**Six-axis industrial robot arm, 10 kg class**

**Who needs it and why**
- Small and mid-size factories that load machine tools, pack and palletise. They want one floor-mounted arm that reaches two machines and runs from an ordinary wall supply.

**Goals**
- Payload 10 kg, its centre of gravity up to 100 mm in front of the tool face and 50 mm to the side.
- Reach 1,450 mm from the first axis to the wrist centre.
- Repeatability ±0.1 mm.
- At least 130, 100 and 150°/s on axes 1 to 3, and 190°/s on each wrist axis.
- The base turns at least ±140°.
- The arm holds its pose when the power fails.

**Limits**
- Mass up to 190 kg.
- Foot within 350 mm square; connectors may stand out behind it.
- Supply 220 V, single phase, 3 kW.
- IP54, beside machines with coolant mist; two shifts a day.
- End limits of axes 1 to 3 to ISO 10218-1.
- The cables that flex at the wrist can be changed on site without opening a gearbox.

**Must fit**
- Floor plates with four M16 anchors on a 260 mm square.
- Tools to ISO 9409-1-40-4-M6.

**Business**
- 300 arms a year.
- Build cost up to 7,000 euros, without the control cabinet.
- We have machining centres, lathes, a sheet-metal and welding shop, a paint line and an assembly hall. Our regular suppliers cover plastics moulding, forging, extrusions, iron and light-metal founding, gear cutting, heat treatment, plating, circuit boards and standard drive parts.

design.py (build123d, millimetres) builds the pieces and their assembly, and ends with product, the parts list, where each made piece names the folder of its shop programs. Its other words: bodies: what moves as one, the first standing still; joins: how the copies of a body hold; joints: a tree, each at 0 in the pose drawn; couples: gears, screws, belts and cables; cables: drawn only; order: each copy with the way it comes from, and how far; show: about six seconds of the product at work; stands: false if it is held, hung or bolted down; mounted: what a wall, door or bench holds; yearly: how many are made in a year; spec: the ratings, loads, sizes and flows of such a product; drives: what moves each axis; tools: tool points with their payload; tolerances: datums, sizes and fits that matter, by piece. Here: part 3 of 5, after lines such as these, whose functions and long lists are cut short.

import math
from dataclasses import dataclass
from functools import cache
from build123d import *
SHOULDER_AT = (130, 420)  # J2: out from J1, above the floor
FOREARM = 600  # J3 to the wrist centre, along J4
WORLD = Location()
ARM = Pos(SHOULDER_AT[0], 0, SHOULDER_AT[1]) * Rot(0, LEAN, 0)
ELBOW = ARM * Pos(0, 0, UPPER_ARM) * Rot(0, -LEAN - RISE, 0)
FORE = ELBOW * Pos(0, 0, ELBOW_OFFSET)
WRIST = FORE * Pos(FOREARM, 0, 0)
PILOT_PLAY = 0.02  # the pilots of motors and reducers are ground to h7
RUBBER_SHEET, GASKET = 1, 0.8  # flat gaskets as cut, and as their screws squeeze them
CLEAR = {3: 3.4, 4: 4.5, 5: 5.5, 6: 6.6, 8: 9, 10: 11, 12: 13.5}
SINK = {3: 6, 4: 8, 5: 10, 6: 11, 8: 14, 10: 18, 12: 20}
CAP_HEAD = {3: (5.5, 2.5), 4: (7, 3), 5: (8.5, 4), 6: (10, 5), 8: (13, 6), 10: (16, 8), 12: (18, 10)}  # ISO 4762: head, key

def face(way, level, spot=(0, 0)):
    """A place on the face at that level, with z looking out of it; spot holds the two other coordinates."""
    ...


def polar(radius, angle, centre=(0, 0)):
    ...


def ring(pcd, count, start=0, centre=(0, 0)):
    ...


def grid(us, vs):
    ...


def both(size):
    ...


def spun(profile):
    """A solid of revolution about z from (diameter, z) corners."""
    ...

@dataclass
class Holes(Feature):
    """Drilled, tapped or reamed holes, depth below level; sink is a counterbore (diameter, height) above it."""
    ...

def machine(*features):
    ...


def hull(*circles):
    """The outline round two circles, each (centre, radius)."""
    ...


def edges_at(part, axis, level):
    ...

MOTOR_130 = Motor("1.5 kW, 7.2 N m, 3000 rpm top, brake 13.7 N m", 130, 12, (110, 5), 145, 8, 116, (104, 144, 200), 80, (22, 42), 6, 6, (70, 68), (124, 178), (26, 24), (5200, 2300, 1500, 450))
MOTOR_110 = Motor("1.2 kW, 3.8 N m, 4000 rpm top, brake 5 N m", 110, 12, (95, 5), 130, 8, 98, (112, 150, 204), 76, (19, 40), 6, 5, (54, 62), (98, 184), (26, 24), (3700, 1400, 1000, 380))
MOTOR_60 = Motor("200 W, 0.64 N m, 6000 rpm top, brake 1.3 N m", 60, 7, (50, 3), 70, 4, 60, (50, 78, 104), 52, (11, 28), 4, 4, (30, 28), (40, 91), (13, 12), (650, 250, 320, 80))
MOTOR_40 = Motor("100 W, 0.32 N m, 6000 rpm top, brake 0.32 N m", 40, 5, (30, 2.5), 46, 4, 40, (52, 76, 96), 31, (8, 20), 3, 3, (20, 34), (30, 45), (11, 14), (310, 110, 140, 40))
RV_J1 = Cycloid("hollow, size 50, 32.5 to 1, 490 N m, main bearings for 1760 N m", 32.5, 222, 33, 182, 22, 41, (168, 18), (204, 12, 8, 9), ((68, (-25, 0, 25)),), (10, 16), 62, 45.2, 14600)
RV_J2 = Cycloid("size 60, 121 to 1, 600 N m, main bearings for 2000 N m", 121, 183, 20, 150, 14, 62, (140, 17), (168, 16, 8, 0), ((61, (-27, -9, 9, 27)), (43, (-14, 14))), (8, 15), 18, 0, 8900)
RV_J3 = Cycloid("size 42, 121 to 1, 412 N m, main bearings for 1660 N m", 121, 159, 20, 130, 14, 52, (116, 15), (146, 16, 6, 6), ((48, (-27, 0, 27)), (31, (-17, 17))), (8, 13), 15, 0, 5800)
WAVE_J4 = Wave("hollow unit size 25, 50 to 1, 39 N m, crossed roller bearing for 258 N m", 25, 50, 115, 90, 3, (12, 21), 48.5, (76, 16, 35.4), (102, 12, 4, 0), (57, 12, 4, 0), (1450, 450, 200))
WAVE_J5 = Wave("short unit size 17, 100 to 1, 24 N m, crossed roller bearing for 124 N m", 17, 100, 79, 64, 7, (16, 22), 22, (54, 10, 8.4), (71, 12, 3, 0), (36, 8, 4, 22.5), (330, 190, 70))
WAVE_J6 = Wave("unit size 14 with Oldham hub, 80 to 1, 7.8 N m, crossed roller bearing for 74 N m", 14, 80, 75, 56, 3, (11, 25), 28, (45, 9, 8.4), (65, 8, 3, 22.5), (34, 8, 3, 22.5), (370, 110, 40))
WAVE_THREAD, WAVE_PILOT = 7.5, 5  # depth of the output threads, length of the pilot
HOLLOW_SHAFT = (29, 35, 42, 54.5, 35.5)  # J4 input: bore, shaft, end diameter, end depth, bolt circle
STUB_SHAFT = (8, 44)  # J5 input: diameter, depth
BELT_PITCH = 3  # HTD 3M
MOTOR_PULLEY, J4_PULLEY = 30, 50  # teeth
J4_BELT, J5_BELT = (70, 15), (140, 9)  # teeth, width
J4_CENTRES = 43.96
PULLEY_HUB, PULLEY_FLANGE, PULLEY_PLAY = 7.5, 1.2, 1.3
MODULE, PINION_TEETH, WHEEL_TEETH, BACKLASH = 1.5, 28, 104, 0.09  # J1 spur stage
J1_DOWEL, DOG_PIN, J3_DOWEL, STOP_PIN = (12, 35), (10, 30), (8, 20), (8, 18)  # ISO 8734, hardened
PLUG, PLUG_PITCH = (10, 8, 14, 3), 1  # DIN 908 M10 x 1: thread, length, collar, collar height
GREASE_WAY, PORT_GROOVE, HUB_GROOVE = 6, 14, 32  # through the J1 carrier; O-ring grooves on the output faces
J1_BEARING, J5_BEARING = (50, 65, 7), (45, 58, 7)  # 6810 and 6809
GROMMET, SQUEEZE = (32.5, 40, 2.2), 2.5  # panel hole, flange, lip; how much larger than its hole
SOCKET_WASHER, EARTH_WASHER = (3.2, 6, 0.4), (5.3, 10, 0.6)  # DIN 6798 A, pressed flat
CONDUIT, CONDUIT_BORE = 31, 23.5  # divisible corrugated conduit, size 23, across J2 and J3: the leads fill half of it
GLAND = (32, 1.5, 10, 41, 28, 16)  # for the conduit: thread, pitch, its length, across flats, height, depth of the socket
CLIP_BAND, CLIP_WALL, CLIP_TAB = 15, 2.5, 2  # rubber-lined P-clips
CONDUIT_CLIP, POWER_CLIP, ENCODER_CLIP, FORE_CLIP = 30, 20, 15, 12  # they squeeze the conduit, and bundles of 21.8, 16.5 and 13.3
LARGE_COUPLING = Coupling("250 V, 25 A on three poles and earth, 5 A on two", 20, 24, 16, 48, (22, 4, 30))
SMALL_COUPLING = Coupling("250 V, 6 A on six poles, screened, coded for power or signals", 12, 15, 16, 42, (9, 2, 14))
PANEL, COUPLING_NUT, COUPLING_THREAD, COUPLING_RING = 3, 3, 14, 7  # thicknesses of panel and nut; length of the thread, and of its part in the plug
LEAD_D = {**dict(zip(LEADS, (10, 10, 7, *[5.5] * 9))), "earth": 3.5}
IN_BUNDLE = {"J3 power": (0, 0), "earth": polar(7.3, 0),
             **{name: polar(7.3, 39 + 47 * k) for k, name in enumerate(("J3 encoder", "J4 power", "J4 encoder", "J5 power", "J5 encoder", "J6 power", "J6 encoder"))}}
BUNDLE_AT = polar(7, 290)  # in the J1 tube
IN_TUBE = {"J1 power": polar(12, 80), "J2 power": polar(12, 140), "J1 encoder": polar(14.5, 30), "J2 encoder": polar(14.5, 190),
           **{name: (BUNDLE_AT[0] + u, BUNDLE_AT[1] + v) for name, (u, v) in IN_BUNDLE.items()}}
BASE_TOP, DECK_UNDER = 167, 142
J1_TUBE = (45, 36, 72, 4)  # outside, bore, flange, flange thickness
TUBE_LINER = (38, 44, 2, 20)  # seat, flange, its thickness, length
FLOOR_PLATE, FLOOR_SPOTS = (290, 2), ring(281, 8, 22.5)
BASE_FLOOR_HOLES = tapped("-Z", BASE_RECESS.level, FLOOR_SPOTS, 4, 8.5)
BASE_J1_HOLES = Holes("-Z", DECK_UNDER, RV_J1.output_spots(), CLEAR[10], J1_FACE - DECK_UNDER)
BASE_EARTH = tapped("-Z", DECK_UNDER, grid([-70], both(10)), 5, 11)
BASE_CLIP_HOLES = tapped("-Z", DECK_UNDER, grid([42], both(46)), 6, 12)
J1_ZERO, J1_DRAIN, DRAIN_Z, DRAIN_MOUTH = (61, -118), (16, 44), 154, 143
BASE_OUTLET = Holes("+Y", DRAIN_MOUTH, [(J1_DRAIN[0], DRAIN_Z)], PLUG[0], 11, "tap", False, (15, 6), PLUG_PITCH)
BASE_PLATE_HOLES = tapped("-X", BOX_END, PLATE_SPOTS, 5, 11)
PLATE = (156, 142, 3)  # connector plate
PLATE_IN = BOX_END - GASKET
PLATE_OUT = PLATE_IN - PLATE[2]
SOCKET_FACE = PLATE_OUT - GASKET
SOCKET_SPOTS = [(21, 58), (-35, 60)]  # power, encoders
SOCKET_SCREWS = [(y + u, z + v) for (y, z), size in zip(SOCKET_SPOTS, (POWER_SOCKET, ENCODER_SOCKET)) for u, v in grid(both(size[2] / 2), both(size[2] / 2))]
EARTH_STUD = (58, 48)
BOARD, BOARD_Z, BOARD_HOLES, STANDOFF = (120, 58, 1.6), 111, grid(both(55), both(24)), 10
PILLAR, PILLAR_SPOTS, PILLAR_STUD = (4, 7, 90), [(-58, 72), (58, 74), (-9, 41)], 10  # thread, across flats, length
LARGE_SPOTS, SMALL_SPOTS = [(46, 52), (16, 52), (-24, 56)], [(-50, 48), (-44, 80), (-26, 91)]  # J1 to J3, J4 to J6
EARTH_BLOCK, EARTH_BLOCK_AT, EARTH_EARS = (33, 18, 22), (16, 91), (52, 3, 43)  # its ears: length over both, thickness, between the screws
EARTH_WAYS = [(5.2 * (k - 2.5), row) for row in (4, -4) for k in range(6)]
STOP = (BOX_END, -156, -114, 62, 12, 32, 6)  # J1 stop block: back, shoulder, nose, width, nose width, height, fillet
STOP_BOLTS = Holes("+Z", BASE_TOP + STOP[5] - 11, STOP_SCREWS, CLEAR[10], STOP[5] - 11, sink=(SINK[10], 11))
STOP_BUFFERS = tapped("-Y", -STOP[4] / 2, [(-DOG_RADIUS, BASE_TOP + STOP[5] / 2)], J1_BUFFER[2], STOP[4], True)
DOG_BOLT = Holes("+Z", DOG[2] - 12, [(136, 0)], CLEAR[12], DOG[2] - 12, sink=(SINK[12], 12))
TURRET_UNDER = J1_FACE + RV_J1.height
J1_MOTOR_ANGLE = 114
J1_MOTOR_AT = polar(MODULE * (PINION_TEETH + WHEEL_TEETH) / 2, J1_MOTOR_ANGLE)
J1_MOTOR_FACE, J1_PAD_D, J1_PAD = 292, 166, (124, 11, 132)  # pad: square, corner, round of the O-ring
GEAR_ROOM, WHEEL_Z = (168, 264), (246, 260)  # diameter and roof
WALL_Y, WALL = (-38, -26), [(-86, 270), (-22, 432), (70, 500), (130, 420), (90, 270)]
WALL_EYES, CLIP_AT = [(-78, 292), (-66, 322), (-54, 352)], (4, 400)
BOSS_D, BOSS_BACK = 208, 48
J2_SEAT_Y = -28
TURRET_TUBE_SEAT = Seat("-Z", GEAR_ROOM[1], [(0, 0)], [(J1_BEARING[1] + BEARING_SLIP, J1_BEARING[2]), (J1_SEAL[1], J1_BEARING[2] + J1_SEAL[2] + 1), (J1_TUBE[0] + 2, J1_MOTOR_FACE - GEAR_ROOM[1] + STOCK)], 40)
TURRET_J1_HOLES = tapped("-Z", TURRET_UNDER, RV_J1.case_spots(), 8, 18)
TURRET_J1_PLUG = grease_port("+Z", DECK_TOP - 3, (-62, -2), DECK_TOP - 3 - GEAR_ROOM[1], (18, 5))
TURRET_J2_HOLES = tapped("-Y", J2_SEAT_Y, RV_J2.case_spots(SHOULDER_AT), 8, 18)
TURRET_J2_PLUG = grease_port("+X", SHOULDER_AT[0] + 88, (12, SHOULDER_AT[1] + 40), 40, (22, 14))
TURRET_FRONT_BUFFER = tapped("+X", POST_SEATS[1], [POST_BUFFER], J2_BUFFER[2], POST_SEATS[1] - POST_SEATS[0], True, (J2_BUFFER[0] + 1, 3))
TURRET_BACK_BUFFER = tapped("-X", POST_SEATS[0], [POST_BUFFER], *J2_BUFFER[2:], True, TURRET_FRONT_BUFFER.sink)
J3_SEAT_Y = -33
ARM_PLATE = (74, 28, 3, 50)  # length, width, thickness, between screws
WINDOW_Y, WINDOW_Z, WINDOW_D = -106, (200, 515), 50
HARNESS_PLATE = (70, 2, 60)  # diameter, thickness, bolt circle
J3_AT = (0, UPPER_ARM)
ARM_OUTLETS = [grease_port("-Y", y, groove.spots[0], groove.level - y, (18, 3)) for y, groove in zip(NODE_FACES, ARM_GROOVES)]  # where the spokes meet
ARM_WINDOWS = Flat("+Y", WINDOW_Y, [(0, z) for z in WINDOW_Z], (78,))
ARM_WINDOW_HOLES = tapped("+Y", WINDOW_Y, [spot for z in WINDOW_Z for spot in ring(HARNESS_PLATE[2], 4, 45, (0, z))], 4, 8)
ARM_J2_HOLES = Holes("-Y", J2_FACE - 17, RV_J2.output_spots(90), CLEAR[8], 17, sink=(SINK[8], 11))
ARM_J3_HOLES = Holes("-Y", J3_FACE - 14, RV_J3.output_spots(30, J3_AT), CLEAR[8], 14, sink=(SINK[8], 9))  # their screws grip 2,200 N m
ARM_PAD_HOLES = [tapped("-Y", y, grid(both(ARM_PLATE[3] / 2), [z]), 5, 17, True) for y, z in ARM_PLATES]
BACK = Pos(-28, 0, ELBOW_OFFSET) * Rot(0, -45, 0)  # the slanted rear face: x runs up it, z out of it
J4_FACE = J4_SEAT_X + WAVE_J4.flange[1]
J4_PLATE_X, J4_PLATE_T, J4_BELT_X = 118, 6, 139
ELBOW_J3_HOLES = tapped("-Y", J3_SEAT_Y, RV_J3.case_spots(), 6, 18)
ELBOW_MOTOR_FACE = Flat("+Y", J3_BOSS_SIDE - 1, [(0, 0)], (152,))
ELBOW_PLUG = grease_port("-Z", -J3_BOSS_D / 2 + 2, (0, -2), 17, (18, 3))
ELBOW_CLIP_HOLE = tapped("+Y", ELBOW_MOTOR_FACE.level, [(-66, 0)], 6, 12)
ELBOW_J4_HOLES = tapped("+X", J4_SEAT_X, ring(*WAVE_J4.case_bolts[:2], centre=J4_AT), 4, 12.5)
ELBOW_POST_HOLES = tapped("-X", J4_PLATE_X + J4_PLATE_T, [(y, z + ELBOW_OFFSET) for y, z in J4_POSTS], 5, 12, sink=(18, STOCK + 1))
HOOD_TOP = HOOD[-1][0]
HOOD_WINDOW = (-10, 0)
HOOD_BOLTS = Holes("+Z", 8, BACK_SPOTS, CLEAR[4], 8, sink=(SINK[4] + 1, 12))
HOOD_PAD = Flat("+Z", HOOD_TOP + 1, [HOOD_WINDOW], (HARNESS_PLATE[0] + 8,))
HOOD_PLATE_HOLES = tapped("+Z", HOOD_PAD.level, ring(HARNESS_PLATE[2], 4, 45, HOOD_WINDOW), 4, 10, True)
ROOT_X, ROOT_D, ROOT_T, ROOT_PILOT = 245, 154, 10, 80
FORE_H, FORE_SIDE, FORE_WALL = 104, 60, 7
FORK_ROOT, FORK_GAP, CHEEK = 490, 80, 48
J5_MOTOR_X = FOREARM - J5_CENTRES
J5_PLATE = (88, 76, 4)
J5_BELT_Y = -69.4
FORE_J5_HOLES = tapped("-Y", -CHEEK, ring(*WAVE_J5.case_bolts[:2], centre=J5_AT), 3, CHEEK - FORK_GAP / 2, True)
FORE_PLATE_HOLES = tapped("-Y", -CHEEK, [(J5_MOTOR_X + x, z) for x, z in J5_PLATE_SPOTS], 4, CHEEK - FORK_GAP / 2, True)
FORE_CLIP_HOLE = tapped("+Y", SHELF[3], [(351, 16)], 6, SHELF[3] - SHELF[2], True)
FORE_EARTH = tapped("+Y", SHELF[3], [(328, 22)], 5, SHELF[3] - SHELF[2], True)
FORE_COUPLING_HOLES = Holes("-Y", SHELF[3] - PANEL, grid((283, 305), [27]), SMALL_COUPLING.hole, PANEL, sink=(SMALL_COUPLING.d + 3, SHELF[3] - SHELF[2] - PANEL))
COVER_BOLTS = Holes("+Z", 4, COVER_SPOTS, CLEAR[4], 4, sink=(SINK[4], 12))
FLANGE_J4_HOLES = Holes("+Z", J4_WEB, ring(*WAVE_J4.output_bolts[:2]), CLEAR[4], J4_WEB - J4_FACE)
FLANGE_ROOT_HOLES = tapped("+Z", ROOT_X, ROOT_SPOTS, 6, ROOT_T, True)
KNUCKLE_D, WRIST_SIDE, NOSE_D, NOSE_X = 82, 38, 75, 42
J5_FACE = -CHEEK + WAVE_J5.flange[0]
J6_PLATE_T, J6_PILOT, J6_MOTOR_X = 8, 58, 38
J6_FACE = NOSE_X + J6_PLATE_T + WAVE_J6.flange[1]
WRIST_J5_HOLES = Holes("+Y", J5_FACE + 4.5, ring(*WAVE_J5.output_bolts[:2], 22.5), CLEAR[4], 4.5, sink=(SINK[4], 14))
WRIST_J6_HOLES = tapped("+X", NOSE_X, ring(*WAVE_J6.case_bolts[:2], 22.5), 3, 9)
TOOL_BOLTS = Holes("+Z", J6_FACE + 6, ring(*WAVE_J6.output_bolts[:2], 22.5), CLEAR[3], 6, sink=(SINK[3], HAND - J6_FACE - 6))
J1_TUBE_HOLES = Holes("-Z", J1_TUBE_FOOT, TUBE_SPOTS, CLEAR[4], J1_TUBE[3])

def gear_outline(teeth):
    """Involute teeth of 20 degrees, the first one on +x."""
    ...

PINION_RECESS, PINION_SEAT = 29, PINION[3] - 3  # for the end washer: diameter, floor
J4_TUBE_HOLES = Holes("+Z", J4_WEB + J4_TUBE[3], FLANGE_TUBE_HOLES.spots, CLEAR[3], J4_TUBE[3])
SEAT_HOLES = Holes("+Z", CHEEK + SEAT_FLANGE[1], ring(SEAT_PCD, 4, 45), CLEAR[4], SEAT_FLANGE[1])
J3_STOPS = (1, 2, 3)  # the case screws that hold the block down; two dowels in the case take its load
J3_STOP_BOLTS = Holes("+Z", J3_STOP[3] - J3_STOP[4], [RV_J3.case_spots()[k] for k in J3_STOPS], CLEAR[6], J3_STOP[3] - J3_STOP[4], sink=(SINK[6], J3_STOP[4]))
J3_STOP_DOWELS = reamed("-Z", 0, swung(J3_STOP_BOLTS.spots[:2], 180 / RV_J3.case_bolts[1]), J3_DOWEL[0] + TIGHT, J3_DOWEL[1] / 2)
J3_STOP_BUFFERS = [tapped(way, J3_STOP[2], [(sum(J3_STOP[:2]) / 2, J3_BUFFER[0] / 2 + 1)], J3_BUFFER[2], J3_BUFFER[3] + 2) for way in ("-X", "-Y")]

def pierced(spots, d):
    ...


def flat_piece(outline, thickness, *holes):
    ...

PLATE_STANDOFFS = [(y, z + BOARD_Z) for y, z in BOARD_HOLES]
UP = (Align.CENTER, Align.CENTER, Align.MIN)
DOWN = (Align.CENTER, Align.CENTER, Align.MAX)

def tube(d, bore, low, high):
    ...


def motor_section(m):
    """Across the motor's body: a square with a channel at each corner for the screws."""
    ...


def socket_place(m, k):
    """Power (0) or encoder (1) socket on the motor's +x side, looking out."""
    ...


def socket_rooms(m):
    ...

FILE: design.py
def make_motor_stator(m):
    section, gap = Pos(0, 0, -m.flange) * motor_section(m), m.rotor[0] + 1
    with BuildPart() as stator:
        with BuildSketch():
            RectangleRounded(m.frame, m.frame, m.frame / 14)
            pierced(ring(m.pcd, 4, 45), CLEAR[m.screw])
        extrude(amount=-m.flange)
        extrude(section, amount=m.flange - m.ends[0])
        add(spun([(0, 0), (m.pilot[0] - PILOT_PLAY, 0), (m.pilot[0] - PILOT_PLAY, m.pilot[1] - 0.5), (m.pilot[0] - 1, m.pilot[1]), (0, m.pilot[1])]))
        first = -m.flange - 2
        journal = m.shaft[0] + 4.1
        add(spun([(0, 9), (journal, 9), (journal, first), (gap, first), (gap, first - m.rotor[1] - 2), (journal, first - m.rotor[1] - 2), (journal, -m.ends[0]), (0, -m.ends[0])]), mode=Mode.SUBTRACT)
        add(socket_rooms(m), mode=Mode.SUBTRACT)
    return stator.part


def shaft_shoulder(m):
    return m.pilot[1] + 1


def make_motor_rotor(m):
    d, length = m.shaft
    first, brake, disc = -m.flange - 3, -(m.ends[0] + m.ends[1]) / 2, -m.ends[1] - 8
    with BuildPart() as rotor:
        add(spun([(0, length), (d - 1, length), (d - 0.01, length - 0.5), (d - 0.01, shaft_shoulder(m)), (d + 4, shaft_shoulder(m)), (d + 4, first), (m.rotor[0], first), (m.rotor[0], first - m.rotor[1]), (d + 4, first - m.rotor[1]),
                  (d + 4, brake + 2), (0.6 * m.body, brake + 2), (0.6 * m.body, brake - 2), (d, brake - 2), (d, disc + 1), (0.6 * m.cap, disc + 1), (0.6 * m.cap, disc), (0, disc)]))  # shaft, magnets, brake disc, code disc
        with BuildSketch(Plane.YZ):  # parallel key, DIN 6885
            with Locations((0, (length + shaft_shoulder(m)) / 2 + 1)):
                SlotOverall(length - shaft_shoulder(m) - 6, m.key - 0.02, rotation=90)
        extrude(amount=d / 2 + 0.4 * m.key)
        with Locations((0, 0, length)):
            Cylinder(m.end_thread / 2, 2.5 * m.end_thread, align=DOWN, mode=Mode.SUBTRACT)
    return rotor.part


def make_motor_brake(m):
    section, middle = Pos(0, 0, -m.ends[0]) * motor_section(m), -(m.ends[0] + m.ends[1]) / 2
    with BuildPart() as brake:
        extrude(section, amount=m.ends[0] - m.ends[1])
        chamfer(edges_at(brake, "Z", -m.ends[0]), m.frame / 150)
        add([tube(m.shaft[0] + 5, 0, -m.ends[1], -m.ends[0]), tube(0.6 * m.body + 2, 0, middle - 2.3, middle + 2.3), *socket_rooms(m)], mode=Mode.SUBTRACT)
    return brake.part


def make_motor_encoder(m):
    with BuildPart() as encoder:
        with BuildSketch(Plane.XY.offset(-m.ends[1])):
            RectangleRounded(m.cap, m.cap, m.cap / 4)
        extrude(amount=m.ends[1] - m.ends[2])
        chamfer(edges_at(encoder, "Z", -m.ends[2]), m.cap / 14)
        add([tube(0.7 * m.cap, 0, -m.ends[1] - 10, -m.ends[1]), *socket_rooms(m)], mode=Mode.SUBTRACT)
    return encoder.part


def make_motor_plug(m):
    """Keyed plug. The large ones are angled: its cable leaves toward +x."""
    d, height = m.plug
    with BuildPart() as plug:
        add(spun([(0, -3), (0.6 * d, -3), (0.6 * d, 0), (d, 0), (d, 0.4 * height), (0.85 * d, 0.4 * height), (0.85 * d, height - 1.5), (0.85 * d - 3, height), (0, height)]))
        if m.frame > 100:
            with Locations(face("+X", 0, (0, 0.6 * height))):
                Cylinder(0.3 * d, 0.8 * d, align=UP)
    return plug.part


def cycloid_layout(c):
    """Inside a cycloidal reducer: bore of the case, crank circle, and the levels of its first stage, lower bearing, two discs and upper bearing."""
    bore, low, high = c.body - 13, 12 - c.pilot, c.height - c.output[1] - LIP_SEAL - 1
    return bore, (bore / 2 - 1 + c.sun / 2) / 2, [2 - c.pilot, *(low + (high - low) * k / 4 for k in range(5))]


RACE, LIP_SEAL = 9, 6  # section of the main bearings, width of the oil seal beyond them
O_RING_GROOVE = (3.4, 2)  # in the pilots, for a cord of 2.5


def make_cycloid_case(c):
    bore, _, z = cycloid_layout(c)
    top, (pcd, count, size, sunk), (width, depth) = max(c.flange, z[5] + LIP_SEAL), c.case_bolts, O_RING_GROOVE
    d = c.body - PILOT_PLAY
    with BuildPart() as case:
        add(spun([(bore, -c.pilot), (d - 2, -c.pilot), (d, 1 - c.pilot), (d, -9), (d - 2 * depth, -9), (d - 2 * depth, width - 9), (d, width - 9), (d, 0), (c.od, 0), (c.od, c.flange - 0.5), (c.od - 1, c.flange),
                  *([(d, c.flange), (d, top)] if top > c.flange else []), (bore, top)]))
        with Locations((0, 0, z[2])):
            with PolarLocations(bore / 2, 40):  # ring pins
                Cylinder(2.5, z[4] - z[2], align=UP)
        machine(Holes("+Z", c.flange - sunk, c.case_spots(), CLEAR[size], c.flange - sunk, sink=(SINK[size], sunk) if sunk else None))
        if c is RV_J3:  # ordered with two holes for the stop's dowels, which bear before the screws do
            machine(Holes("+Z", c.flange, J3_STOP_DOWELS.spots, J3_DOWEL[0] + 0.2, J3_DOWEL[1] / 2 + 1, through=False))
    return case.part


def make_cycloid_carrier(c):
    bore, cranks, z = cycloid_layout(c)
    hub, d = bore - 2 * RACE - 0.1, c.output[0] - PILOT_PLAY
    with BuildPart() as carrier:
        add(spun([(0, z[4]), (hub, z[4]), (hub, c.height - c.output[1]), (d, c.height - c.output[1]), (d, c.height - 0.7), (d - 1.4, c.height), (0, c.height)]))
        add(tube(hub, 0, z[1], z[2]))
        with Locations((0, 0, z[2])):
            with PolarLocations(cranks, 3):  # posts through the discs
                Cylinder(bore / 14, z[4] - z[2], align=UP)
        with Locations((0, 0, z[1])):
            with PolarLocations(cranks, 3, 60):
                Cylinder(bore / 20, z[5] - z[1], align=UP, mode=Mode.SUBTRACT)
        add(tube(c.bore or c.sun + 2, 0, z[1], c.height), mode=Mode.SUBTRACT)
        if c.bore:  # the centre gear runs here, and the grease leaves beside the cable tube
            add([tube(55.1, 0, z[1], z[2]), tube(GREASE_WAY, 0, z[4], c.height).moved(Pos(J1_DRAIN[0], -J1_DRAIN[1]))], mode=Mode.SUBTRACT)
        with Locations(*[(*spot, c.height) for spot in c.output_spots()]):
            Cylinder(c.output_thread[0] / 2, c.output_thread[1], align=DOWN, mode=Mode.SUBTRACT)
    return carrier.part


def make_cycloid_bearing(c):
    bore, _, z = cycloid_layout(c)
    with BuildPart() as bearing:
        add(tube(bore, bore - 2 * RACE, 0.1, z[2] - z[1] - 0.1))
    return bearing.part


def make_cycloid_seal(c):
    bore = cycloid_layout(c)[0]
    return make_shaft_seal(bore - 2 * RACE - 0.1, bore, LIP_SEAL)


def make_cycloid_disc(c):
    bore, cranks, z = cycloid_layout(c)
    with BuildPart() as disc:
        with BuildSketch(Plane.XY.offset(0.3)):
            Circle(bore / 2 - 2.8)
            pierced(ring(bore - 3, 39), 7)
            pierced(ring(2 * cranks, 3), bore / 7 + 3)
            pierced(ring(2 * cranks, 3, 60), bore / 7)
            pierced([(0, 0)], max(c.bore + 4, c.sun / 2 + 6))
        extrude(amount=z[3] - z[2] - 0.6)
    return disc.part


def make_cycloid_crank(c):
    bore, cranks, z = cycloid_layout(c)
    gear, journal, cam = 2 * cranks - c.sun - 0.6, bore / 10, bore / 7
    with BuildPart() as crank:
        add(spun([(0, z[0]), (gear, z[0]), (gear, z[1] - 2), (journal, z[1] - 2), (journal, z[2] + 0.1), (cam, z[2] + 0.1), (cam, z[4] - 0.1), (journal, z[4] - 0.1), (journal, z[5]), (0, z[5])]))
    return crank.part


def make_centre_gear():
    """The J1 reducer's input: a spur wheel on a hollow sun gear. It stands on the floor's z."""
    z = [TURRET_UNDER - level for level in cycloid_layout(RV_J1)[2]]
    teeth, top = Pos(0, 0, WHEEL_Z[0]) * gear_outline(WHEEL_TEETH), GEAR_ROOM[1] + J1_BEARING[2]
    with BuildPart() as gear:
        add(spun([(0, z[2]), (55, z[2]), (55, z[1] + 2), (RV_J1.sun, z[1] + 2), (RV_J1.sun, z[0]), (55, z[0]), (55, GEAR_ROOM[1]), (J1_BEARING[0] + 0.01, GEAR_ROOM[1]), (J1_BEARING[0] + 0.01, top - 0.5), (J1_BEARING[0] - 1, top), (0, top)]))
        extrude(teeth, amount=WHEEL_Z[1] - WHEEL_Z[0])
        add([tube(136, 66, WHEEL_Z[1] - 7, WHEEL_Z[1]), tube(J1_TUBE[0] + 1, 0, 0, top)], mode=Mode.SUBTRACT)
    return gear.part


def input_gear_length(c, motor_to_seat):
    return motor_to_seat + cycloid_layout(c)[2][1] - 2


J2_GEAR_END = input_gear_length(RV_J2, BOSS_BACK - J2_SEAT_Y)  # the input gears' toothed ends, on which their screws bear
J3_GEAR_END = input_gear_length(RV_J3, ELBOW_MOTOR_FACE.level - J3_SEAT_Y)


def keyed_bore(m, low, high):
    with BuildSketch(Plane.XY.offset(low)) as bore:
        Circle(m.shaft[0] / 2)
        Rectangle(m.shaft[0] / 2 + 0.47 * m.key, m.key, align=(Align.MIN, Align.CENTER))
    return Solid.extrude(bore.sketch.faces()[0], (0, 0, high - low))


def make_input_gear(c, m, end):
    """Sold with its reducer; measured from the motor's face."""
    start, hub = shaft_shoulder(m), m.shaft[1] + 8
    bore = keyed_bore(m, start, m.shaft[1] + 1)
    with BuildPart() as gear:
        add(spun([(0, start), (m.shaft[0] + 13, start), (m.shaft[0] + 13, hub - 3), (c.sun, hub), (c.sun, end), (0, end)]))
        add([bore, tube(CLEAR[m.end_thread], 0, start, end)], mode=Mode.SUBTRACT)
    return gear.part


def wave_cup(w):
    """The flexspline's diameter, and the depth of its mouth."""
    return round(2.54 * w.size), w.end - {25: 14, 17: 3, 14: 4}[w.size]


def make_wave_housing(w):
    cup, mouth = wave_cup(w)
    d, (first, seat), out = w.body - PILOT_PLAY, w.flange, w.output[0] + 0.1
    shaft = {25: HOLLOW_SHAFT[1] + 0.1, 17: STUB_SHAFT[0] + 0.1, 14: 24}[w.size]
    pilot = min(w.end, seat + WAVE_PILOT)
    tail = [(d, -seat), (d, 0.5 - pilot), (d - 1, -pilot), *([(d - 1, -w.end)] if w.end > pilot else [])] if w.end > seat else []
    with BuildPart() as housing:
        add(spun([(out, -w.proud), (d - 1, -w.proud), (d, -w.proud - 0.5), (d, -first), (w.od - 1, -first), (w.od, -first - 0.5), (w.od, -seat), *tail, (shaft, -w.end), (shaft, -mouth - 0.5), (cup + 0.6, -mouth - 0.5),
                  (cup + 0.6, -w.output[1] - 0.2), (out, -w.output[1] - 0.2)]))
        machine(Holes("+Z", -first, ring(*w.case_bolts[:2], w.case_bolts[3]), CLEAR[w.case_bolts[2]], seat - first))
    return housing.part


def make_wave_output(w):
    cup, mouth = wave_cup(w)
    d, thick, bore = w.output
    pcd, count, size, first = w.output_bolts
    with BuildPart() as output:
        add(spun([(bore, 0), (d - 1, 0), (d - PILOT_PLAY, -0.5), (d - PILOT_PLAY, -thick), (cup, -thick), (cup, -mouth), (cup - 1.6, -mouth), (cup - 1.6, -thick), (bore, -thick)]))
        with PolarLocations(pcd / 2, count, first):
            Cylinder(size / 2, WAVE_THREAD, align=DOWN, mode=Mode.SUBTRACT)
    return output.part


J6_GENERATOR = (J6_MOTOR_X + shaft_shoulder(MOTOR_40), J6_MOTOR_X + MOTOR_40.shaft[1] + 3)  # along the wrist


def make_wave_input(w):
    cup, mouth = wave_cup(w)
    cam = [(cup - 2, 7 - mouth), (cup - 2, -mouth)]
    low, high = (x - J6_FACE for x in J6_GENERATOR)
    bore = keyed_bore(MOTOR_40, low, high - 2.5)
    with BuildPart() as generator:
        if w is WAVE_J4:
            hole, d, end, depth, pcd = HOLLOW_SHAFT
            add(spun([(hole, -1), (d, -1), (d, 7 - mouth), *cam, (d, -mouth), (d, -w.end - 0.4), (end - 0.02, -w.end - 0.4), (end - 0.02, -depth), (hole, -depth)]))
            with Locations((0, 0, -depth)):
                with PolarLocations(pcd / 2, 6):
                    Cylinder(1.5, 5, align=UP, mode=Mode.SUBTRACT)
        elif w is WAVE_J5:
            (d, depth), collar = STUB_SHAFT, J5_BELT_Y + pulley_face(J5_BELT[1]) + PULLEY_HUB - J5_FACE
            add(spun([(0, -2), (d, -2), (d, 7 - mouth), *cam, (d, -mouth), (d, -w.end - 0.4), (d + 4, -w.end - 0.4), (d + 4, collar), (d - 0.01, collar), (d - 0.01, 0.5 - depth), (d - 1, -depth), (0, -depth)]))
            with BuildSketch(Plane.YZ):  # parallel key, DIN 6885
                with Locations((0, (collar - depth) / 2)):
                    SlotOverall(16, MOTOR_40.key - 0.02, rotation=90)
            extrude(amount=d / 2 + 0.4 * MOTOR_40.key)
        else:
            add(spun([(0, high), (16, high), (16, 7 - mouth), *cam, (16, -mouth), (16, low), (0, low)]))
            add([bore, tube(CLEAR[3], 0, low, high)], mode=Mode.SUBTRACT)
    return generator.part


def pitch_radius(teeth):
    return teeth * BELT_PITCH / (2 * math.pi)


BELT_LAND, BELT_BACK, BELT_TOOTH = 0.38, 0.8, ((-1, 0), (-0.5, 1.1), (0.5, 1.1), (1, 0))


def pulley_face(width):
    """From a pulley's middle to the outside of a flange."""
    return (width + PULLEY_PLAY) / 2 + PULLEY_FLANGE


def make_pulley(teeth, width, bore, flanges=2):
    """HTD 3M pulley about the middle of its teeth, with its hub below. One of each pair has no flange at its free end: the belt slides on there."""
    r, half = pitch_radius(teeth) - BELT_LAND, pulley_face(width)
    with BuildPart() as pulley:
        with BuildSketch():
            Circle(r)
            with PolarLocations(r, teeth):
                Polygon((0.3, 1.25), (-1.28, 0.7), (-1.28, -0.7), (0.3, -1.25), align=None, mode=Mode.SUBTRACT)
        extrude(amount=half - PULLEY_FLANGE, both=True)
        add([tube(2 * r + 4, 0, -half, PULLEY_FLANGE - half), tube(2 * r + 4, 0, half - PULLEY_FLANGE, half)][:flanges])
        if teeth == J4_PULLEY:  # it is screwed to the end of the hollow shaft
            seat = J4_BELT_X - (J4_FACE - HOLLOW_SHAFT[3])
            add(tube(HOLLOW_SHAFT[2] + 5, 0, seat - 2, -half))
            add(tube(HOLLOW_SHAFT[2], 0, seat - 2, seat), mode=Mode.SUBTRACT)
            machine(Holes("+Z", seat + 21, ring(HOLLOW_SHAFT[4], 6), CLEAR[3], 21, sink=(SINK[3], 3)))
        else:
            add(tube(20, 0, -half - PULLEY_HUB, -half))
            with Locations(face("+Y", 0, (0, -half - PULLEY_HUB / 2))):  # for the set screw
                Cylinder(2, 12, align=UP, mode=Mode.SUBTRACT)
        add(tube(bore, 0, -30, 30) if teeth == J4_PULLEY else keyed_bore(MOTOR_60 if bore == MOTOR_60.shaft[0] else MOTOR_40, -30, 30), mode=Mode.SUBTRACT)
    return pulley.part


def make_belt(count, width, teeth, centres):
    """Round the motor's pulley at the origin and one of so many teeth at x = centres."""
    r1, r2 = pitch_radius(MOTOR_PULLEY), pitch_radius(teeth)
    back, land = hull(((0, 0), r1 + BELT_BACK), ((centres, 0), r2 + BELT_BACK)), hull(((0, 0), r1 - BELT_LAND), ((centres, 0), r2 - BELT_LAND))
    side = math.acos((r1 - r2) / centres)
    run = centres * math.sin(side)

    def along(s, depth):  # from the far side of the motor's pulley, counter-clockwise
        first, second = r1 * (math.pi - side), 2 * r2 * side
        if s > first + run + second / 2:
            x, y = along(count * BELT_PITCH - s, depth) if s < count * BELT_PITCH else along(s - count * BELT_PITCH, depth)
            return x, -y
        if s < first:
            return polar(r1 - depth, 180 + math.degrees(s / r1))
        if s < first + run:
            return polar(s - first, 90 - math.degrees(side), polar(r1 - depth, -math.degrees(side)))
        return polar(r2 - depth, math.degrees((s - first - run) / r2 - side), (centres, 0))

    with BuildPart() as belt:
        with BuildSketch():
            add(back)
            Polygon(*[along(k * BELT_PITCH + u, BELT_LAND + depth) for k in range(count) for u, depth in BELT_TOOTH], align=None, mode=Mode.SUBTRACT)
        extrude(amount=width / 2, both=True)
    return belt.part


def make_tight_ring(seat, other, width):
    """The pressed ring of a ball bearing, with the balls; seat and other are the diameters that its two rings fit."""
    with BuildPart() as race:
        add(tube(seat, seat + math.copysign(4, other - seat), 0, width))
        with Locations((0, 0, width / 2)):
            with PolarLocations((seat + other) / 4 + math.copysign(0.05, seat - other), 24):
                Sphere(abs(other - seat) / 4 - 0.95)
    return race.part


def make_sliding_ring(seat, other, width):
    shoulder, track = (seat + math.copysign(step, other - seat) for step in (4, 1.95))
    with BuildPart() as race:
        add(spun([(seat, 0), (shoulder, 0), (shoulder, 1.5), (track, 2.7), (track, width - 2.7), (shoulder, width - 1.5), (shoulder, width), (seat, width)]))
    return race.part


def make_shaft_seal(d, od, width):
    room = od - d
    with BuildPart() as seal:
        add(spun([(d + a * room, b * width) for a, b in ((0.93, 0), (1, 0.1), (1, 1), (0.75, 1), (0.75, 0.28), (0.35, 0.28), (0.35, 0.9), (0.2, 0.95), (0, 0.72), (0.2, 0.28), (0.2, 0))]))
    return seal.part


def make_o_ring(bore, cord):
    with BuildPart() as o_ring:
        Torus((bore + cord) / 2, cord / 2)
    return o_ring.part


def make_buffer(d, height, size, stud):
    with BuildPart() as buffer:
        add(spun([(0, -stud), (size, -stud), (size, 0), (d, 0), (d, height - 1.5), (d - 3, height), (0, height)]))
    return buffer.part


def lead_holes(layout):
    for name, spot in layout.items():
        with Locations(spot):
            Cylinder(LEAD_D[name] / 2, 30, mode=Mode.SUBTRACT)


def make_grommet(layout):
    hole, flange, lip = GROMMET
    t = HARNESS_PLATE[1]
    with BuildPart() as grommet:
        add(spun([(0, -lip), (flange, -lip), (flange, 0), (hole + SQUEEZE, 0), (hole + SQUEEZE, t), (flange, t), (flange, t + lip), (0, t + lip)]))
        lead_holes(layout)
    return grommet.part


def make_gland():
    size, _, length, flats, height, socket = GLAND
    with BuildPart() as gland:
        with BuildSketch():
            RegularPolygon(flats / 2, 6, major_radius=False)
        extrude(amount=5)
        add(spun([(0, -length), (size, -length), (size, 0), (flats - 2, 0), (flats - 2, height - 2), (flats - 6, height), (CONDUIT, height), (CONDUIT, height - socket), (0, height - socket)]))
        lead_holes(IN_BUNDLE)
    return gland.part


def make_tube_seal():
    bore = TURRET_TUBE_SEAT.steps[2][0]
    with BuildPart() as seal:
        add(spun([(0, -8), (bore - 1, -8), (bore + SQUEEZE, -7), (bore + SQUEEZE, 0), (bore + 4, 0), (bore + 4, 2), (0, 2)]))
        lead_holes(IN_TUBE)
    return seal.part


def make_tube_liner():
    seat, flange, thickness, length = TUBE_LINER
    d, bore = seat + 0.08, J1_TUBE[1]
    with BuildPart() as liner:
        add(spun([(bore + 3, -thickness), (flange, -thickness), (flange, 0), (d, 0), (d, length - 1), (d - 1, length), (bore, length), (bore, 1.5 - thickness)]))
    return liner.part


def socket_flange(size, bore=0):
    _, flange, square, _ = size
    with BuildSketch() as outline:
        RectangleRounded(flange, flange, 4)
        pierced(grid(both(square / 2), both(square / 2)), CLEAR[3])
        if bore:
            pierced([(0, 0)], bore)
    return outline.sketch


def make_socket_gasket(size):
    return flat_piece(socket_flange(size, size[0] + 0.5), RUBBER_SHEET)


def make_panel_socket(size, poles):
    hole, _, _, height = size
    outline = socket_flange(size)
    with BuildPart() as socket:
        extrude(outline, amount=3)
        add(spun([(0, -18), (hole, -18), (hole, 0), (hole + 4, 0), (hole + 4, height - 4), (hole - 2, height - 4), (hole - 2, 10), (0, 10)]))
        for pcd, count, pin in poles:
            with Locations(*[(*spot, 10) for spot in ring(pcd, count)]):
                Cylinder(pin / 2, 9, align=UP)
    return socket.part


def make_socket_cap(size):
    hole, _, _, height = size
    with BuildPart() as cap:
        add(spun([(hole + 4, height - 12), (hole + 9, height - 12), (hole + 9, height - 7), (hole - 4, height + 1), (0, height + 1), (0, height - 4), (hole + 4, height - 4)]))
    return cap.part


def clip_eye(d):
    """The middle of a P-clip's loop, (x, z) from its screw; the bundle runs along y."""
    return -d / 2 - 10, d / 2 + CLIP_WALL


def make_p_clip(d):
    x, z = clip_eye(d)
    with BuildPart() as clip:
        with BuildSketch(Plane.XZ):
            with Locations((x, z)):
                Circle(z)
            Polygon((x, 0), (CLIP_BAND / 2, 0), (CLIP_BAND / 2, CLIP_TAB), (x, CLIP_TAB), align=None)
            pierced([(x, z)], d)
        extrude(amount=CLIP_BAND / 2, both=True)
        Cylinder(3.2, 10, mode=Mode.SUBTRACT)
    return clip.part


def make_coupling_socket(c):
    mouth = COUPLING_THREAD - COUPLING_RING
    with BuildPart() as socket:
        add(spun([(0, -c.back), (c.d - 2, -c.back), (c.d, 1 - c.back), (c.d, 0), (c.thread, 0), (c.thread, COUPLING_THREAD), (c.thread - 4, COUPLING_THREAD), (c.thread - 4, mouth), (0, mouth)]))
    return socket.part


def make_coupling_plug(c):
    mouth, nose = COUPLING_THREAD - COUPLING_RING, c.thread - 4.2
    with BuildPart() as plug:
        add(spun([(0, mouth + 0.5), (nose, mouth + 0.5), (nose, COUPLING_THREAD), (c.thread, COUPLING_THREAD), (c.thread, mouth), (c.d, mouth), (c.d, mouth + 13), (c.d - 2, mouth + 13),
                  (c.d - 2, c.length - 9), (0.6 * c.d, c.length), (0, c.length)]))
    return plug.part


def make_earth_block():
    """Push-in terminal block: its twelve ways are one pole."""
    with BuildPart() as block:
        with BuildSketch():
            RectangleRounded(EARTH_EARS[0], EARTH_BLOCK[1], 3)
            pierced(ring(EARTH_EARS[2], 2), CLEAR[3])
        extrude(amount=EARTH_EARS[1])
        Box(*EARTH_BLOCK, align=UP)
        machine(Holes("+Z", EARTH_BLOCK[2], EARTH_WAYS, 3.8, 10))
    return block.part


def make_clinch_stud(size, length):
    with BuildPart() as stud:
        add(spun([(0, 0), (size, 0), (size, length - 0.5), (size - 1, length), (0, length)]))
    return stud.part


def make_ring_terminal():
    with BuildPart() as terminal:
        with BuildSketch():
            Circle(5)
            Rectangle(16, 4, align=(Align.MAX, Align.CENTER))
            pierced([(0, 0)], 5.3)
        extrude(amount=1)
    return terminal.part


def socket_screw(size, length, head, height, key):
    with BuildPart() as screw:
        add(spun([(0, -length), (0.8 * size, -length), (size, 0.1 * size - length), (size, 0), (head, 0), (head, 0.9 * height), (head - 0.2 * height, height), (0, height)]))
        with BuildSketch(Plane.XY.offset(height)):
            RegularPolygon(key / 2, 6, major_radius=False)
        extrude(amount=-0.55 * size, mode=Mode.SUBTRACT)
    return screw.part


@cache
def make_cap_screw(size, length):
    return socket_screw(size, length, CAP_HEAD[size][0], size, CAP_HEAD[size][1])


def make_grease_plug():
    return socket_screw(*PLUG, 5)


def make_set_screw(length):
    with BuildPart() as screw:
        add(spun([(0, -length), (3.1, -length), (4, 0.5 - length), (4, 0), (0, 0)]))
        with BuildSketch():
            RegularPolygon(1, 6, major_radius=False)
        extrude(amount=-1.5, mode=Mode.SUBTRACT)
    return screw.part


def make_nut(size, flats, height):
    with BuildPart() as nut:
        with BuildSketch():
            RegularPolygon(flats / 2, 6, major_radius=False)
            pierced([(0, 0)], size)
        extrude(amount=height)
    return nut.part


def make_washer(bore, d, thickness):
    with BuildPart() as washer:
        add(tube(d, bore, 0, thickness))
    return washer.part


def make_dowel(d, length):
    with BuildPart() as dowel:
        add(spun([(0, 0), (d - 1.2, 0), (d + 0.01, 0.6), (d + 0.01, length - 0.6), (d - 1.2, length), (0, length)]))
    return dowel.part


# ================================================================ where the units sit
J1_UNIT = face("-Z", TURRET_UNDER)
J2_UNIT = face("-Y", J2_SEAT_Y, SHOULDER_AT)
J3_UNIT = ELBOW * face("-Y", J3_SEAT_Y)
J4_UNIT = FORE * face("+X", J4_FACE)
J5_UNIT = WRIST * face("+Y", J5_FACE)
J6_UNIT = WRIST * face("+X", J6_FACE)
J2_CARRIER = ARM * face("-Y", J2_SEAT_Y) * Rot(0, 0, 90)
J3_CARRIER = ARM * face("-Y", J3_SEAT_Y, J3_AT) * Rot(0, 0, 30)

J1_MOTOR = face("-Z", J1_MOTOR_FACE, J1_MOTOR_AT) * Rot(0, 0, -J1_MOTOR_ANGLE)
J1_ROTOR = J1_MOTOR * Rot(0, 0, 180 / PINION_TEETH)
J2_MOTOR = face("-Y", BOSS_BACK, SHOULDER_AT) * Rot(0, 0, -90)
J3_MOTOR = ELBOW * face("-Y", ELBOW_MOTOR_FACE.level)
J4_ROTOR = FORE * face("+X", J4_PLATE_X, (J4_CENTRES, 0))
J4_MOTOR = J4_ROTOR * Rot(0, 0, 90)
J5_ROTOR = FORE * face("-Y", -CHEEK, (J5_MOTOR_X, 0))
J5_MOTOR = J5_ROTOR * Rot(0, 0, 180)
J6_MOTOR = WRIST * face("+X", J6_MOTOR_X)
J4_PULLEYS = [FORE * face("+X", J4_BELT_X, (J4_CENTRES, 0)), FORE * face("-X", J4_BELT_X)]
J5_PULLEYS = [FORE * face("-Y", J5_BELT_Y, (x, 0)) for x in (J5_MOTOR_X, FOREARM)]

ON_PLATE = face("+X", PLATE_OUT)
ON_BOARD = face("+X", PLATE_IN + STANDOFF, (0, BOARD_Z))
SOCKETS = [face("-X", SOCKET_FACE, spot) for spot in SOCKET_SPOTS]
ON_COUPLING_PLATE = face("+X", PLATE_IN + PILLAR[2])
ON_EARTH_BLOCK = face("-X", PLATE_IN + PILLAR[2], EARTH_BLOCK_AT)
LARGE_COUPLINGS = [ON_COUPLING_PLATE * Pos(*spot) for spot in LARGE_SPOTS]
WRIST_COUPLINGS = [FORE * face("+Y", FORE_COUPLING_HOLES.level, spot) for spot in FORE_COUPLING_HOLES.spots]  # power, encoder
SMALL_COUPLINGS = [ON_COUPLING_PLATE * Pos(*spot) for spot in SMALL_SPOTS] + WRIST_COUPLINGS
SEAL_WASHERS = [face("-X", PLATE_OUT, spot) for spot in PLATE_STANDOFFS]
SOCKET_WASHERS = [face("-X", SOCKET_FACE - 3, spot) for spot in SOCKET_SCREWS]  # with their screws they bond each shell to the earthed plate
ON_FOREARM = FORE * face("+X", 0)
ON_WRIST = WRIST * face("+X", 0)
ON_SEAT = WRIST * face("+Y", 0)

ON_HOOD = ELBOW * BACK * Pos(0, 0, GASKET)
ON_J4_PLATE = FORE * face("+X", J4_PLATE_X)
CHEEKS = [FORE * face("-Y", -FORE_SIDE), FORE * face("+Y", FORE_SIDE)]
WINDOWS = [*(ARM * place for place in ARM_WINDOWS.places()), ON_HOOD * HOOD_PAD.places()[0]]
HARNESS_PLATES = [window * Pos(0, 0, GASKET) for window in WINDOWS]
BASE_CLIPS = [place * Rot(0, 0, turn) for place, turn in zip(BASE_CLIP_HOLES.places(), (-90, 90))]  # encoder leads, power leads
CLIP, ELBOW_CLIP, FOREARM_CLIP = face("+Y", WALL_Y[1], CLIP_AT), ELBOW * ELBOW_CLIP_HOLE.places()[0], FORE * FORE_CLIP_HOLE.places()[0] * Rot(0, 0, -90)
EARTHS = [*BASE_EARTH.places(), face("+X", PLATE_IN, EARTH_STUD) * Rot(0, 0, -70), FORE * FORE_EARTH.places()[0] * Rot(0, 0, -30)]
TERMINALS, EARTH_HEADS = ([place * Pos(0, 0, EARTH_WASHER[2] + lift) for place in EARTHS] for lift in (0, 1))
# Grease goes in on the motor's side of each cycloidal reducer, and comes out on its output side.
GREASE_PORTS = [frame * port.places()[0] for frame, port in ((WORLD, TURRET_J1_PLUG), (WORLD, TURRET_J2_PLUG), (ELBOW, ELBOW_PLUG), (WORLD, BASE_OUTLET), (ARM, ARM_OUTLETS[0]), (ARM, ARM_OUTLETS[1]))]
J1_BUFFERS = [face(way, side * STOP[4] / 2, STOP_BUFFERS.spots[0]) for way, side in (("-Y", -1), ("+Y", 1))]
J2_BUFFERS = [*TURRET_FRONT_BUFFER.places(), *TURRET_BACK_BUFFER.places()]
ON_J3_CASE = J3_UNIT * Pos(0, 0, RV_J3.flange)
J3_BUFFERS = [ON_J3_CASE * hole.places()[0] for hole in J3_STOP_BUFFERS]
PINION_WASHER = (6.6, 28, 5)


def at(frame, places):
    return [frame * place for place in places]


def plug_places(motor, m, turns=(0, 0)):
    return [motor * socket_place(m, k) * Rot(0, 0, turn) for k, turn in enumerate(turns)]


PLUGS = {"J1": plug_places(J1_MOTOR, MOTOR_130, (180, 180)), "J2": plug_places(J2_MOTOR, MOTOR_130, (180, 180)), "J3": plug_places(J3_MOTOR, MOTOR_110),
         "J4": plug_places(J4_MOTOR, MOTOR_60), "J5": plug_places(J5_MOTOR, MOTOR_60), "J6": plug_places(J6_MOTOR, MOTOR_40)}


def motor_screws(motor, m):
    return [motor * face("-Z", -m.flange, spot) for spot in ring(m.pcd, 4, 45)]


def crank_places(carrier, c):
    return [carrier * Pos(*spot) for spot in ring(2 * cycloid_layout(c)[1], 3, 60)]


def level_places(frame, c, *levels):
    return [frame * Pos(0, 0, cycloid_layout(c)[2][k]) for k in levels]


def seal_place(unit, c):
    return unit * face("-Z", cycloid_layout(c)[2][5] + LIP_SEAL)


def pilot_ring(unit):
    return unit * Pos(0, 0, O_RING_GROOVE[0] / 2 - 9)


def set_screw_place(pulley, width, shaft, length):
    return pulley * face("+Y", shaft / 2 + length, (0, -pulley_face(width) - PULLEY_HUB / 2))


J3_CASE_SPOTS = at(ELBOW, ELBOW_J3_HOLES.places(RV_J3.flange))
# The earth screws have serrated washers. All others are set with thread lock, which also seals those that pass through a wall.
SCREWS = {  # ISO 4762, class 12.9: thread, length, the body that carries them, and the seats of their heads
    "Plate screw": (5, 12, "base", BASE_PLATE_HOLES.places(GASKET + PLATE[2])),
    "Socket screw": (3, 8, "base", [place * Pos(0, 0, SOCKET_WASHER[2]) for place in SOCKET_WASHERS]),
    "Standoff screw": (3, 8, "base", [place * Pos(0, 0, GASKET) for place in SEAL_WASHERS]),
    "Board screw": (3, 6, "base", [ON_BOARD * Pos(*spot, BOARD[2]) for spot in BOARD_HOLES]),
    "Coupling plate screw": (4, 10, "base", [ON_COUPLING_PLATE * Pos(*spot, PANEL) for spot in PILLAR_SPOTS]),
    "Earth block screw": (3, 8, "base", [ON_EARTH_BLOCK * Pos(*spot, EARTH_EARS[1]) for spot in ring(EARTH_EARS[2], 2)]),
    "Floor plate screw": (4, 10, "base", BASE_FLOOR_HOLES.places(GASKET + FLOOR_PLATE[1])),
    "Earth screw": (5, 10, "base", EARTH_HEADS[:2]),
    "Base clip screw": (6, 12, "base", BASE_CLIP_HOLES.places(CLIP_TAB)),
    "Earth stud screw": (5, 12, "base", [face("-X", PLATE_OUT - GASKET, EARTH_STUD)]),
    "Stop block screw": (10, 35, "base", STOP_BOLTS.places()),
    "J1 carrier screw": (10, 35, "base", BASE_J1_HOLES.places()),
    "J1 tube screw": (4, 10, "base", J1_TUBE_HOLES.places()),
    "J1 case screw": (8, 40, "turret", TURRET_J1_HOLES.places(RV_J1.flange - RV_J1.case_bolts[3])),
    "J1 dog screw": (12, 40, "turret", at(J1_UNIT, DOG_BOLT.places())),
    "J1 motor screw": (8, 25, "turret", motor_screws(J1_MOTOR, MOTOR_130)),
    "J1 gear screw": (6, 20, "J1 rotor", [J1_ROTOR * Pos(0, 0, PINION_SEAT + PINION_WASHER[2])]),
    "J2 case screw": (8, 35, "turret", TURRET_J2_HOLES.places(RV_J2.flange)),
    "J2 motor screw": (8, 25, "turret", motor_screws(J2_MOTOR, MOTOR_130)),
    "J2 gear screw": (6, 40, "J2 rotor", [J2_MOTOR * Pos(0, 0, J2_GEAR_END)]),
    "Clip screw": (6, 12, "turret", [CLIP * Pos(0, 0, CLIP_TAB)]),
    "J2 carrier screw": (8, 30, "upper arm", at(ARM, ARM_J2_HOLES.places())),
    "Arm plate screw": (5, 12, "upper arm", [ARM * place for holes in ARM_PAD_HOLES for place in holes.places(ARM_PLATE[2])]),
    "Arm window screw": (4, 8, "upper arm", at(ARM, ARM_WINDOW_HOLES.places(GASKET + HARNESS_PLATE[1]))),
    "J3 carrier screw": (8, 25, "upper arm", at(ARM, ARM_J3_HOLES.places())),
    "J3 case screw": (6, 30, "elbow", [place * Pos(0, 0, -RV_J3.case_bolts[3]) for k, place in enumerate(J3_CASE_SPOTS) if k not in J3_STOPS]),
    "J3 block screw": (6, 55, "elbow", [J3_CASE_SPOTS[k] * Pos(0, 0, J3_STOP_BOLTS.level) for k in J3_STOPS]),
    "J3 motor screw": (8, 25, "elbow", motor_screws(J3_MOTOR, MOTOR_110)),
    "Elbow clip screw": (6, 12, "elbow", [ELBOW_CLIP * Pos(0, 0, CLIP_TAB)]),
    "J3 gear screw": (5, 50, "J3 rotor", [J3_MOTOR * Pos(0, 0, J3_GEAR_END)]),
    "J4 motor screw": (4, 12, "elbow", motor_screws(J4_MOTOR, MOTOR_60)),
    "J4 plate screw": (5, 16, "elbow", at(ELBOW, ELBOW_POST_HOLES.places(J4_PLATE_T))),
    "J4 pulley screw": (3, 25, "J4 generator", [J4_UNIT * face("-Z", -HOLLOW_SHAFT[3] - 21, spot) for spot in ring(HOLLOW_SHAFT[4], 6)]),
    "J4 case screw": (4, 20, "elbow", at(ELBOW, ELBOW_J4_HOLES.places(WAVE_J4.flange[1] - WAVE_J4.flange[0]))),
    "Elbow cover screw": (4, 16, "elbow", at(ON_HOOD, HOOD_BOLTS.places())),
    "Elbow window screw": (4, 10, "elbow", at(ON_HOOD, HOOD_PLATE_HOLES.places(GASKET + HARNESS_PLATE[1]))),
    "J4 output screw": (4, 16, "forearm", at(ON_FOREARM, FLANGE_J4_HOLES.places())),
    "J4 tube screw": (3, 8, "forearm", at(ON_FOREARM, J4_TUBE_HOLES.places())),
    "Root screw": (6, 20, "forearm", at(ON_FOREARM, FLANGE_ROOT_HOLES.places(ROOT_T))),
    "J5 case screw": (3, 12, "forearm", at(FORE, FORE_J5_HOLES.places(WAVE_J5.flange[1] - WAVE_J5.flange[0]))),
    "J5 motor screw": (4, 12, "forearm", motor_screws(J5_MOTOR, MOTOR_60)),
    "J5 plate screw": (4, 12, "forearm", at(FORE, FORE_PLATE_HOLES.places(J5_PLATE[2]))),
    "Seat screw": (4, 12, "forearm", at(ON_SEAT, SEAT_HOLES.places())),
    "Forearm clip screw": (6, 12, "forearm", [FOREARM_CLIP * Pos(0, 0, CLIP_TAB)]),
    "Forearm earth screw": (5, 10, "forearm", EARTH_HEADS[3:]),
    "Near cover screw": (4, 12, "forearm", at(CHEEKS[0], COVER_BOLTS.places(GASKET))),
    "Far cover screw": (4, 12, "forearm", at(CHEEKS[1], COVER_BOLTS.places(GASKET))),
    "J5 output screw": (4, 10, "wrist", at(WRIST, WRIST_J5_HOLES.places())),
    "J6 motor screw": (4, 12, "wrist", motor_screws(J6_MOTOR, MOTOR_40)),
    "J6 case screw": (3, 30, "wrist", at(WRIST, WRIST_J6_HOLES.places(J6_FACE - WAVE_J6.flange[0] - NOSE_X))),
    "J6 generator screw": (3, 8, "J6 rotor", [ON_WRIST * Pos(0, 0, J6_GENERATOR[1])]),
    "Tool flange screw": (3, 12, "tool", at(ON_WRIST, TOOL_BOLTS.places())),
}


def screws(name):
    size, length, _, places = SCREWS[name]
    return [(place, make_cap_screw(size, length)) for place in places]


def motor_parts(m):
    return make_motor_stator(m), make_motor_rotor(m), make_motor_brake(m), make_motor_encoder(m), make_motor_plug(m)


def coupling_parts(c):
    return make_coupling_socket(c), make_nut(c.thread, c.d, COUPLING_NUT), make_coupling_plug(c)


def cycloid_parts(c):
    return make_cycloid_case(c), make_cycloid_carrier(c), make_cycloid_bearing(c), make_cycloid_disc(c), make_cycloid_crank(c)


# ---------------------------------------------------------------- harness
def corners(body, frame, *points, radius=0):
    return [(body, (frame * Pos(*p)).position, radius) for p in points]


def strand(path, *side):
    """One cable of a bundle: it keeps the place beside the path that it has at the start, and bends about the same centres."""
    ways = [(b[1] - a[1]).normalized() for a, b in zip(path, path[1:])]
    side, out = Vector(*side), []
    for (body, spot, radius), before, after in zip(path, [ways[0], *ways], [*ways, ways[-1]]):
        mitre, inward = (before + after).normalized(), after - before * after.dot(before)
        out.append((body, spot + side - before * (side.dot(mitre) / before.dot(mitre)), radius and radius - side.dot(inward) / (inward.length + 1e-6)))
        side -= mitre * (2 * side.dot(mitre))
    return out


def cable(d, path, finish="black rubber"):
    """Straight runs between the corners, each rounded by its own radius or by four diameters, as far as its runs allow."""
    runs = [b[1] - a[1] for a, b in zip(path, path[1:])]
    ways = [run.normalized() for run in runs]
    wanted = [0, *((radius or 4 * d) * math.tan(math.radians(a.get_angle(b)) / 2) for (_, _, radius), a, b in zip(path[1:], ways, ways[1:])), 0]
    room = [(run.length - 1) / (a + b + 1e-6) for run, a, b in zip(runs, wanted, wanted[1:])]
    through = [(path[0][0], path[0][1], ways[0])]
    for k, (body, spot, _) in enumerate(path[1:-1], 1):
        back = wanted[k] * min(1, room[k - 1], room[k])
        through += [(body, spot - ways[k - 1] * back, ways[k - 1]), (body, spot + ways[k] * back, ways[k])] if back > 0.1 else [(body, spot, ways[k])]
    through.append((path[-1][0], path[-1][1], ways[-1]))
    return {"d": d, "finish": finish, "through": [[body, [round(c, 2) for c in spot], [round(c, 4) for c in way]] for body, spot, way in through]}


def into_plug(body, place, m, run):
    d, height = m.plug
    return corners(body, place, *([(0.8 * d + run, 0, 0.6 * height), (0.8 * d, 0, 0.6 * height)] if m.frame > 100 else [(0, 0, height + run), (0, 0, height)]))


def through_clip(body, clip, d, *along, spot=(0, 0), radius=0):
    x, z = clip_eye(d)
    return corners(body, clip, *[(x + spot[0], y, z + spot[1]) for y in along], radius=radius)


POWER_COUPLINGS = [*((place, LARGE_COUPLING) for place in LARGE_COUPLINGS), *((place, SMALL_COUPLING) for place in SMALL_COUPLINGS[:3])]
TAILS = [((11, -5), 6, 30), ((0, -10), 6, 30), ((-11, -4), 5, 26), ((-10, -12), 3, 44), ((-11, 6), 3, 14), ((-6, 11), 3, 40)]  # place on the socket, diameter, second bend
EARTH_CORES = [(3, 5), (3, 4), (2.5, 3), (1.5, 1), (1.5, 0), (1.5, 6)]  # diameter, way of the earth block
OUT_OF_PLUGS = (24, 46, 44, 53, 18, 46)  # to each power lead's first bend
IN_POWER_CLIP = [(5.3, -2.3), (-5.3, -2.3), (0, 7.3), (-6, 5.4), (0, -8), (6, 5.4), (0, 2)]  # the leads lie tight against each other
IN_ENCODER_CLIP = ring(11, 6)
IN_FORE_CLIP = dict(zip(("J5 encoder", "J5 power", "J6 encoder", "J6 power"), ring(7.8, 4, 45)))
EARTH_GREEN = "#7fae2a plastic"
SHEATH = {"power": "black rubber", "encoder": "#2b2b2b plastic", "earth": EARTH_GREEN}
ROUND_J1_MOTOR = Rot(0, 0, J1_MOTOR_ANGLE)
CONDUIT_BEND, GLAND_Y = 95, WINDOW_Y + GASKET + HARNESS_PLATE[1] + GLAND[4] - GLAND[5]
WRIST_LEAD, WRIST_LEAD_Y, WRIST_BEND = 3.5, (74, 70), 35  # thin high-flex leads from the forearm's couplings to the J6 motor
WRIST_SLEEVE = (9, (345, 22.5), (560, 3.5))  # PTFE braid round both: diameter, ends

# Across J2 and J3 the leads lie in a corrugated conduit, which a clip holds at one end and a gland at the other.
SHOULDER_LOOP = [*through_clip("turret", CLIP, CONDUIT_CLIP, -105, radius=CONDUIT_BEND), *corners("turret", WORLD, (-171, 247, 676), radius=CONDUIT_BEND),
                 *corners("upper arm", ARM, (-156, 182, 363), (-49, 19, 203), (0, -42, WINDOW_Z[0]), radius=CONDUIT_BEND)]
ELBOW_LOOP = [*corners("upper arm", ARM, (0, -50, WINDOW_Z[1]), (-88, 92, 498), (-259, 267, 371), (-99, -118, 298), radius=CONDUIT_BEND),
              *through_clip("elbow", ELBOW_CLIP, CONDUIT_CLIP, 58, radius=CONDUIT_BEND)]
CONDUITS = [through_clip("turret", CLIP, CONDUIT_CLIP, CLIP_BAND / 2) + SHOULDER_LOOP + corners("upper arm", ARM, (0, GLAND_Y, WINDOW_Z[0])),
            corners("upper arm", ARM, (0, GLAND_Y, WINDOW_Z[1])) + ELBOW_LOOP + through_clip("elbow", ELBOW_CLIP, CONDUIT_CLIP, -CLIP_BAND / 2)]
BUNDLE = [  # up the J1 tube, a loop to the arm, up inside it, a loop to the elbow, a slack bow in the barrel, and through the J4 tube
    *corners("base", WORLD, (*BUNDLE_AT, DECK_UNDER)),
    *corners("turret", WORLD, (*BUNDLE_AT, 315), radius=60), *through_clip("turret", CLIP, CONDUIT_CLIP, 30, radius=60),
    *SHOULDER_LOOP,
    *corners("upper arm", ARM, (0, -165, WINDOW_Z[0]), (0, -165, WINDOW_Z[1]), radius=40),
    *ELBOW_LOOP,
    *through_clip("elbow", ELBOW_CLIP, CONDUIT_CLIP, -24, radius=26),
    *corners("elbow", ON_HOOD * Pos(*HOOD_WINDOW), (-75, 80, HOOD_TOP + 24), (0, 0, HOOD_TOP + 46), (0, 0, -21), radius=26),
    *corners("elbow", FORE, (10, -62, 0), (76, -64, 12), (88, 0, 0), radius=25),
    *corners("forearm", FORE, (ROOT_X + 20, 0, 0), radius=26)]
LEAVES_AT = {"J3": 16, "J4": 19}  # corners of the bundle that these motors' leads follow
BASE_SLACK = through_clip("base", BASE_CLIPS[1], POWER_CLIP, 0, 26, radius=38) + corners("base", WORLD, (-28, 114, 109), (-4, 113, 43), (3, 35, 89), radius=38)


def threaded(plate, run):
    """A gland or grommet on its plate, turned so that its holes meet the leads in that run of the bundle."""
    side = (plate.inverse() * Pos(sum((spot for _, spot, _ in strand(BUNDLE, 1, 0)[run:run + 2]), Vector()) / 2)).position
    return plate * Rot(0, 0, math.degrees(math.atan2(side.Y, side.X)))


*GLANDS, ELBOW_GROMMET = [threaded(plate, run) for plate, run in zip(HARNESS_PLATES, (7, 9, 17))]


def to_terminal(body, place, run):
    return corners(body, place, (-16 - run, 0, 2.3), (-16, 0, 2.3))


def base_loop(name, clip, d, way, spot):
    """From a clip under the deck, down round the drum and up into the tube: this free length takes the twist of J1."""
    held, (x, y) = through_clip("base", clip, d, -30 * way, (60 - spot[1] / 2) * way, spot=spot), IN_TUBE[name]
    corner, low = held[-1][1], 24 + spot[1]
    return held + corners("base", WORLD, (corner.X + 6, corner.Y + 10 * way, low), (x, y, low))
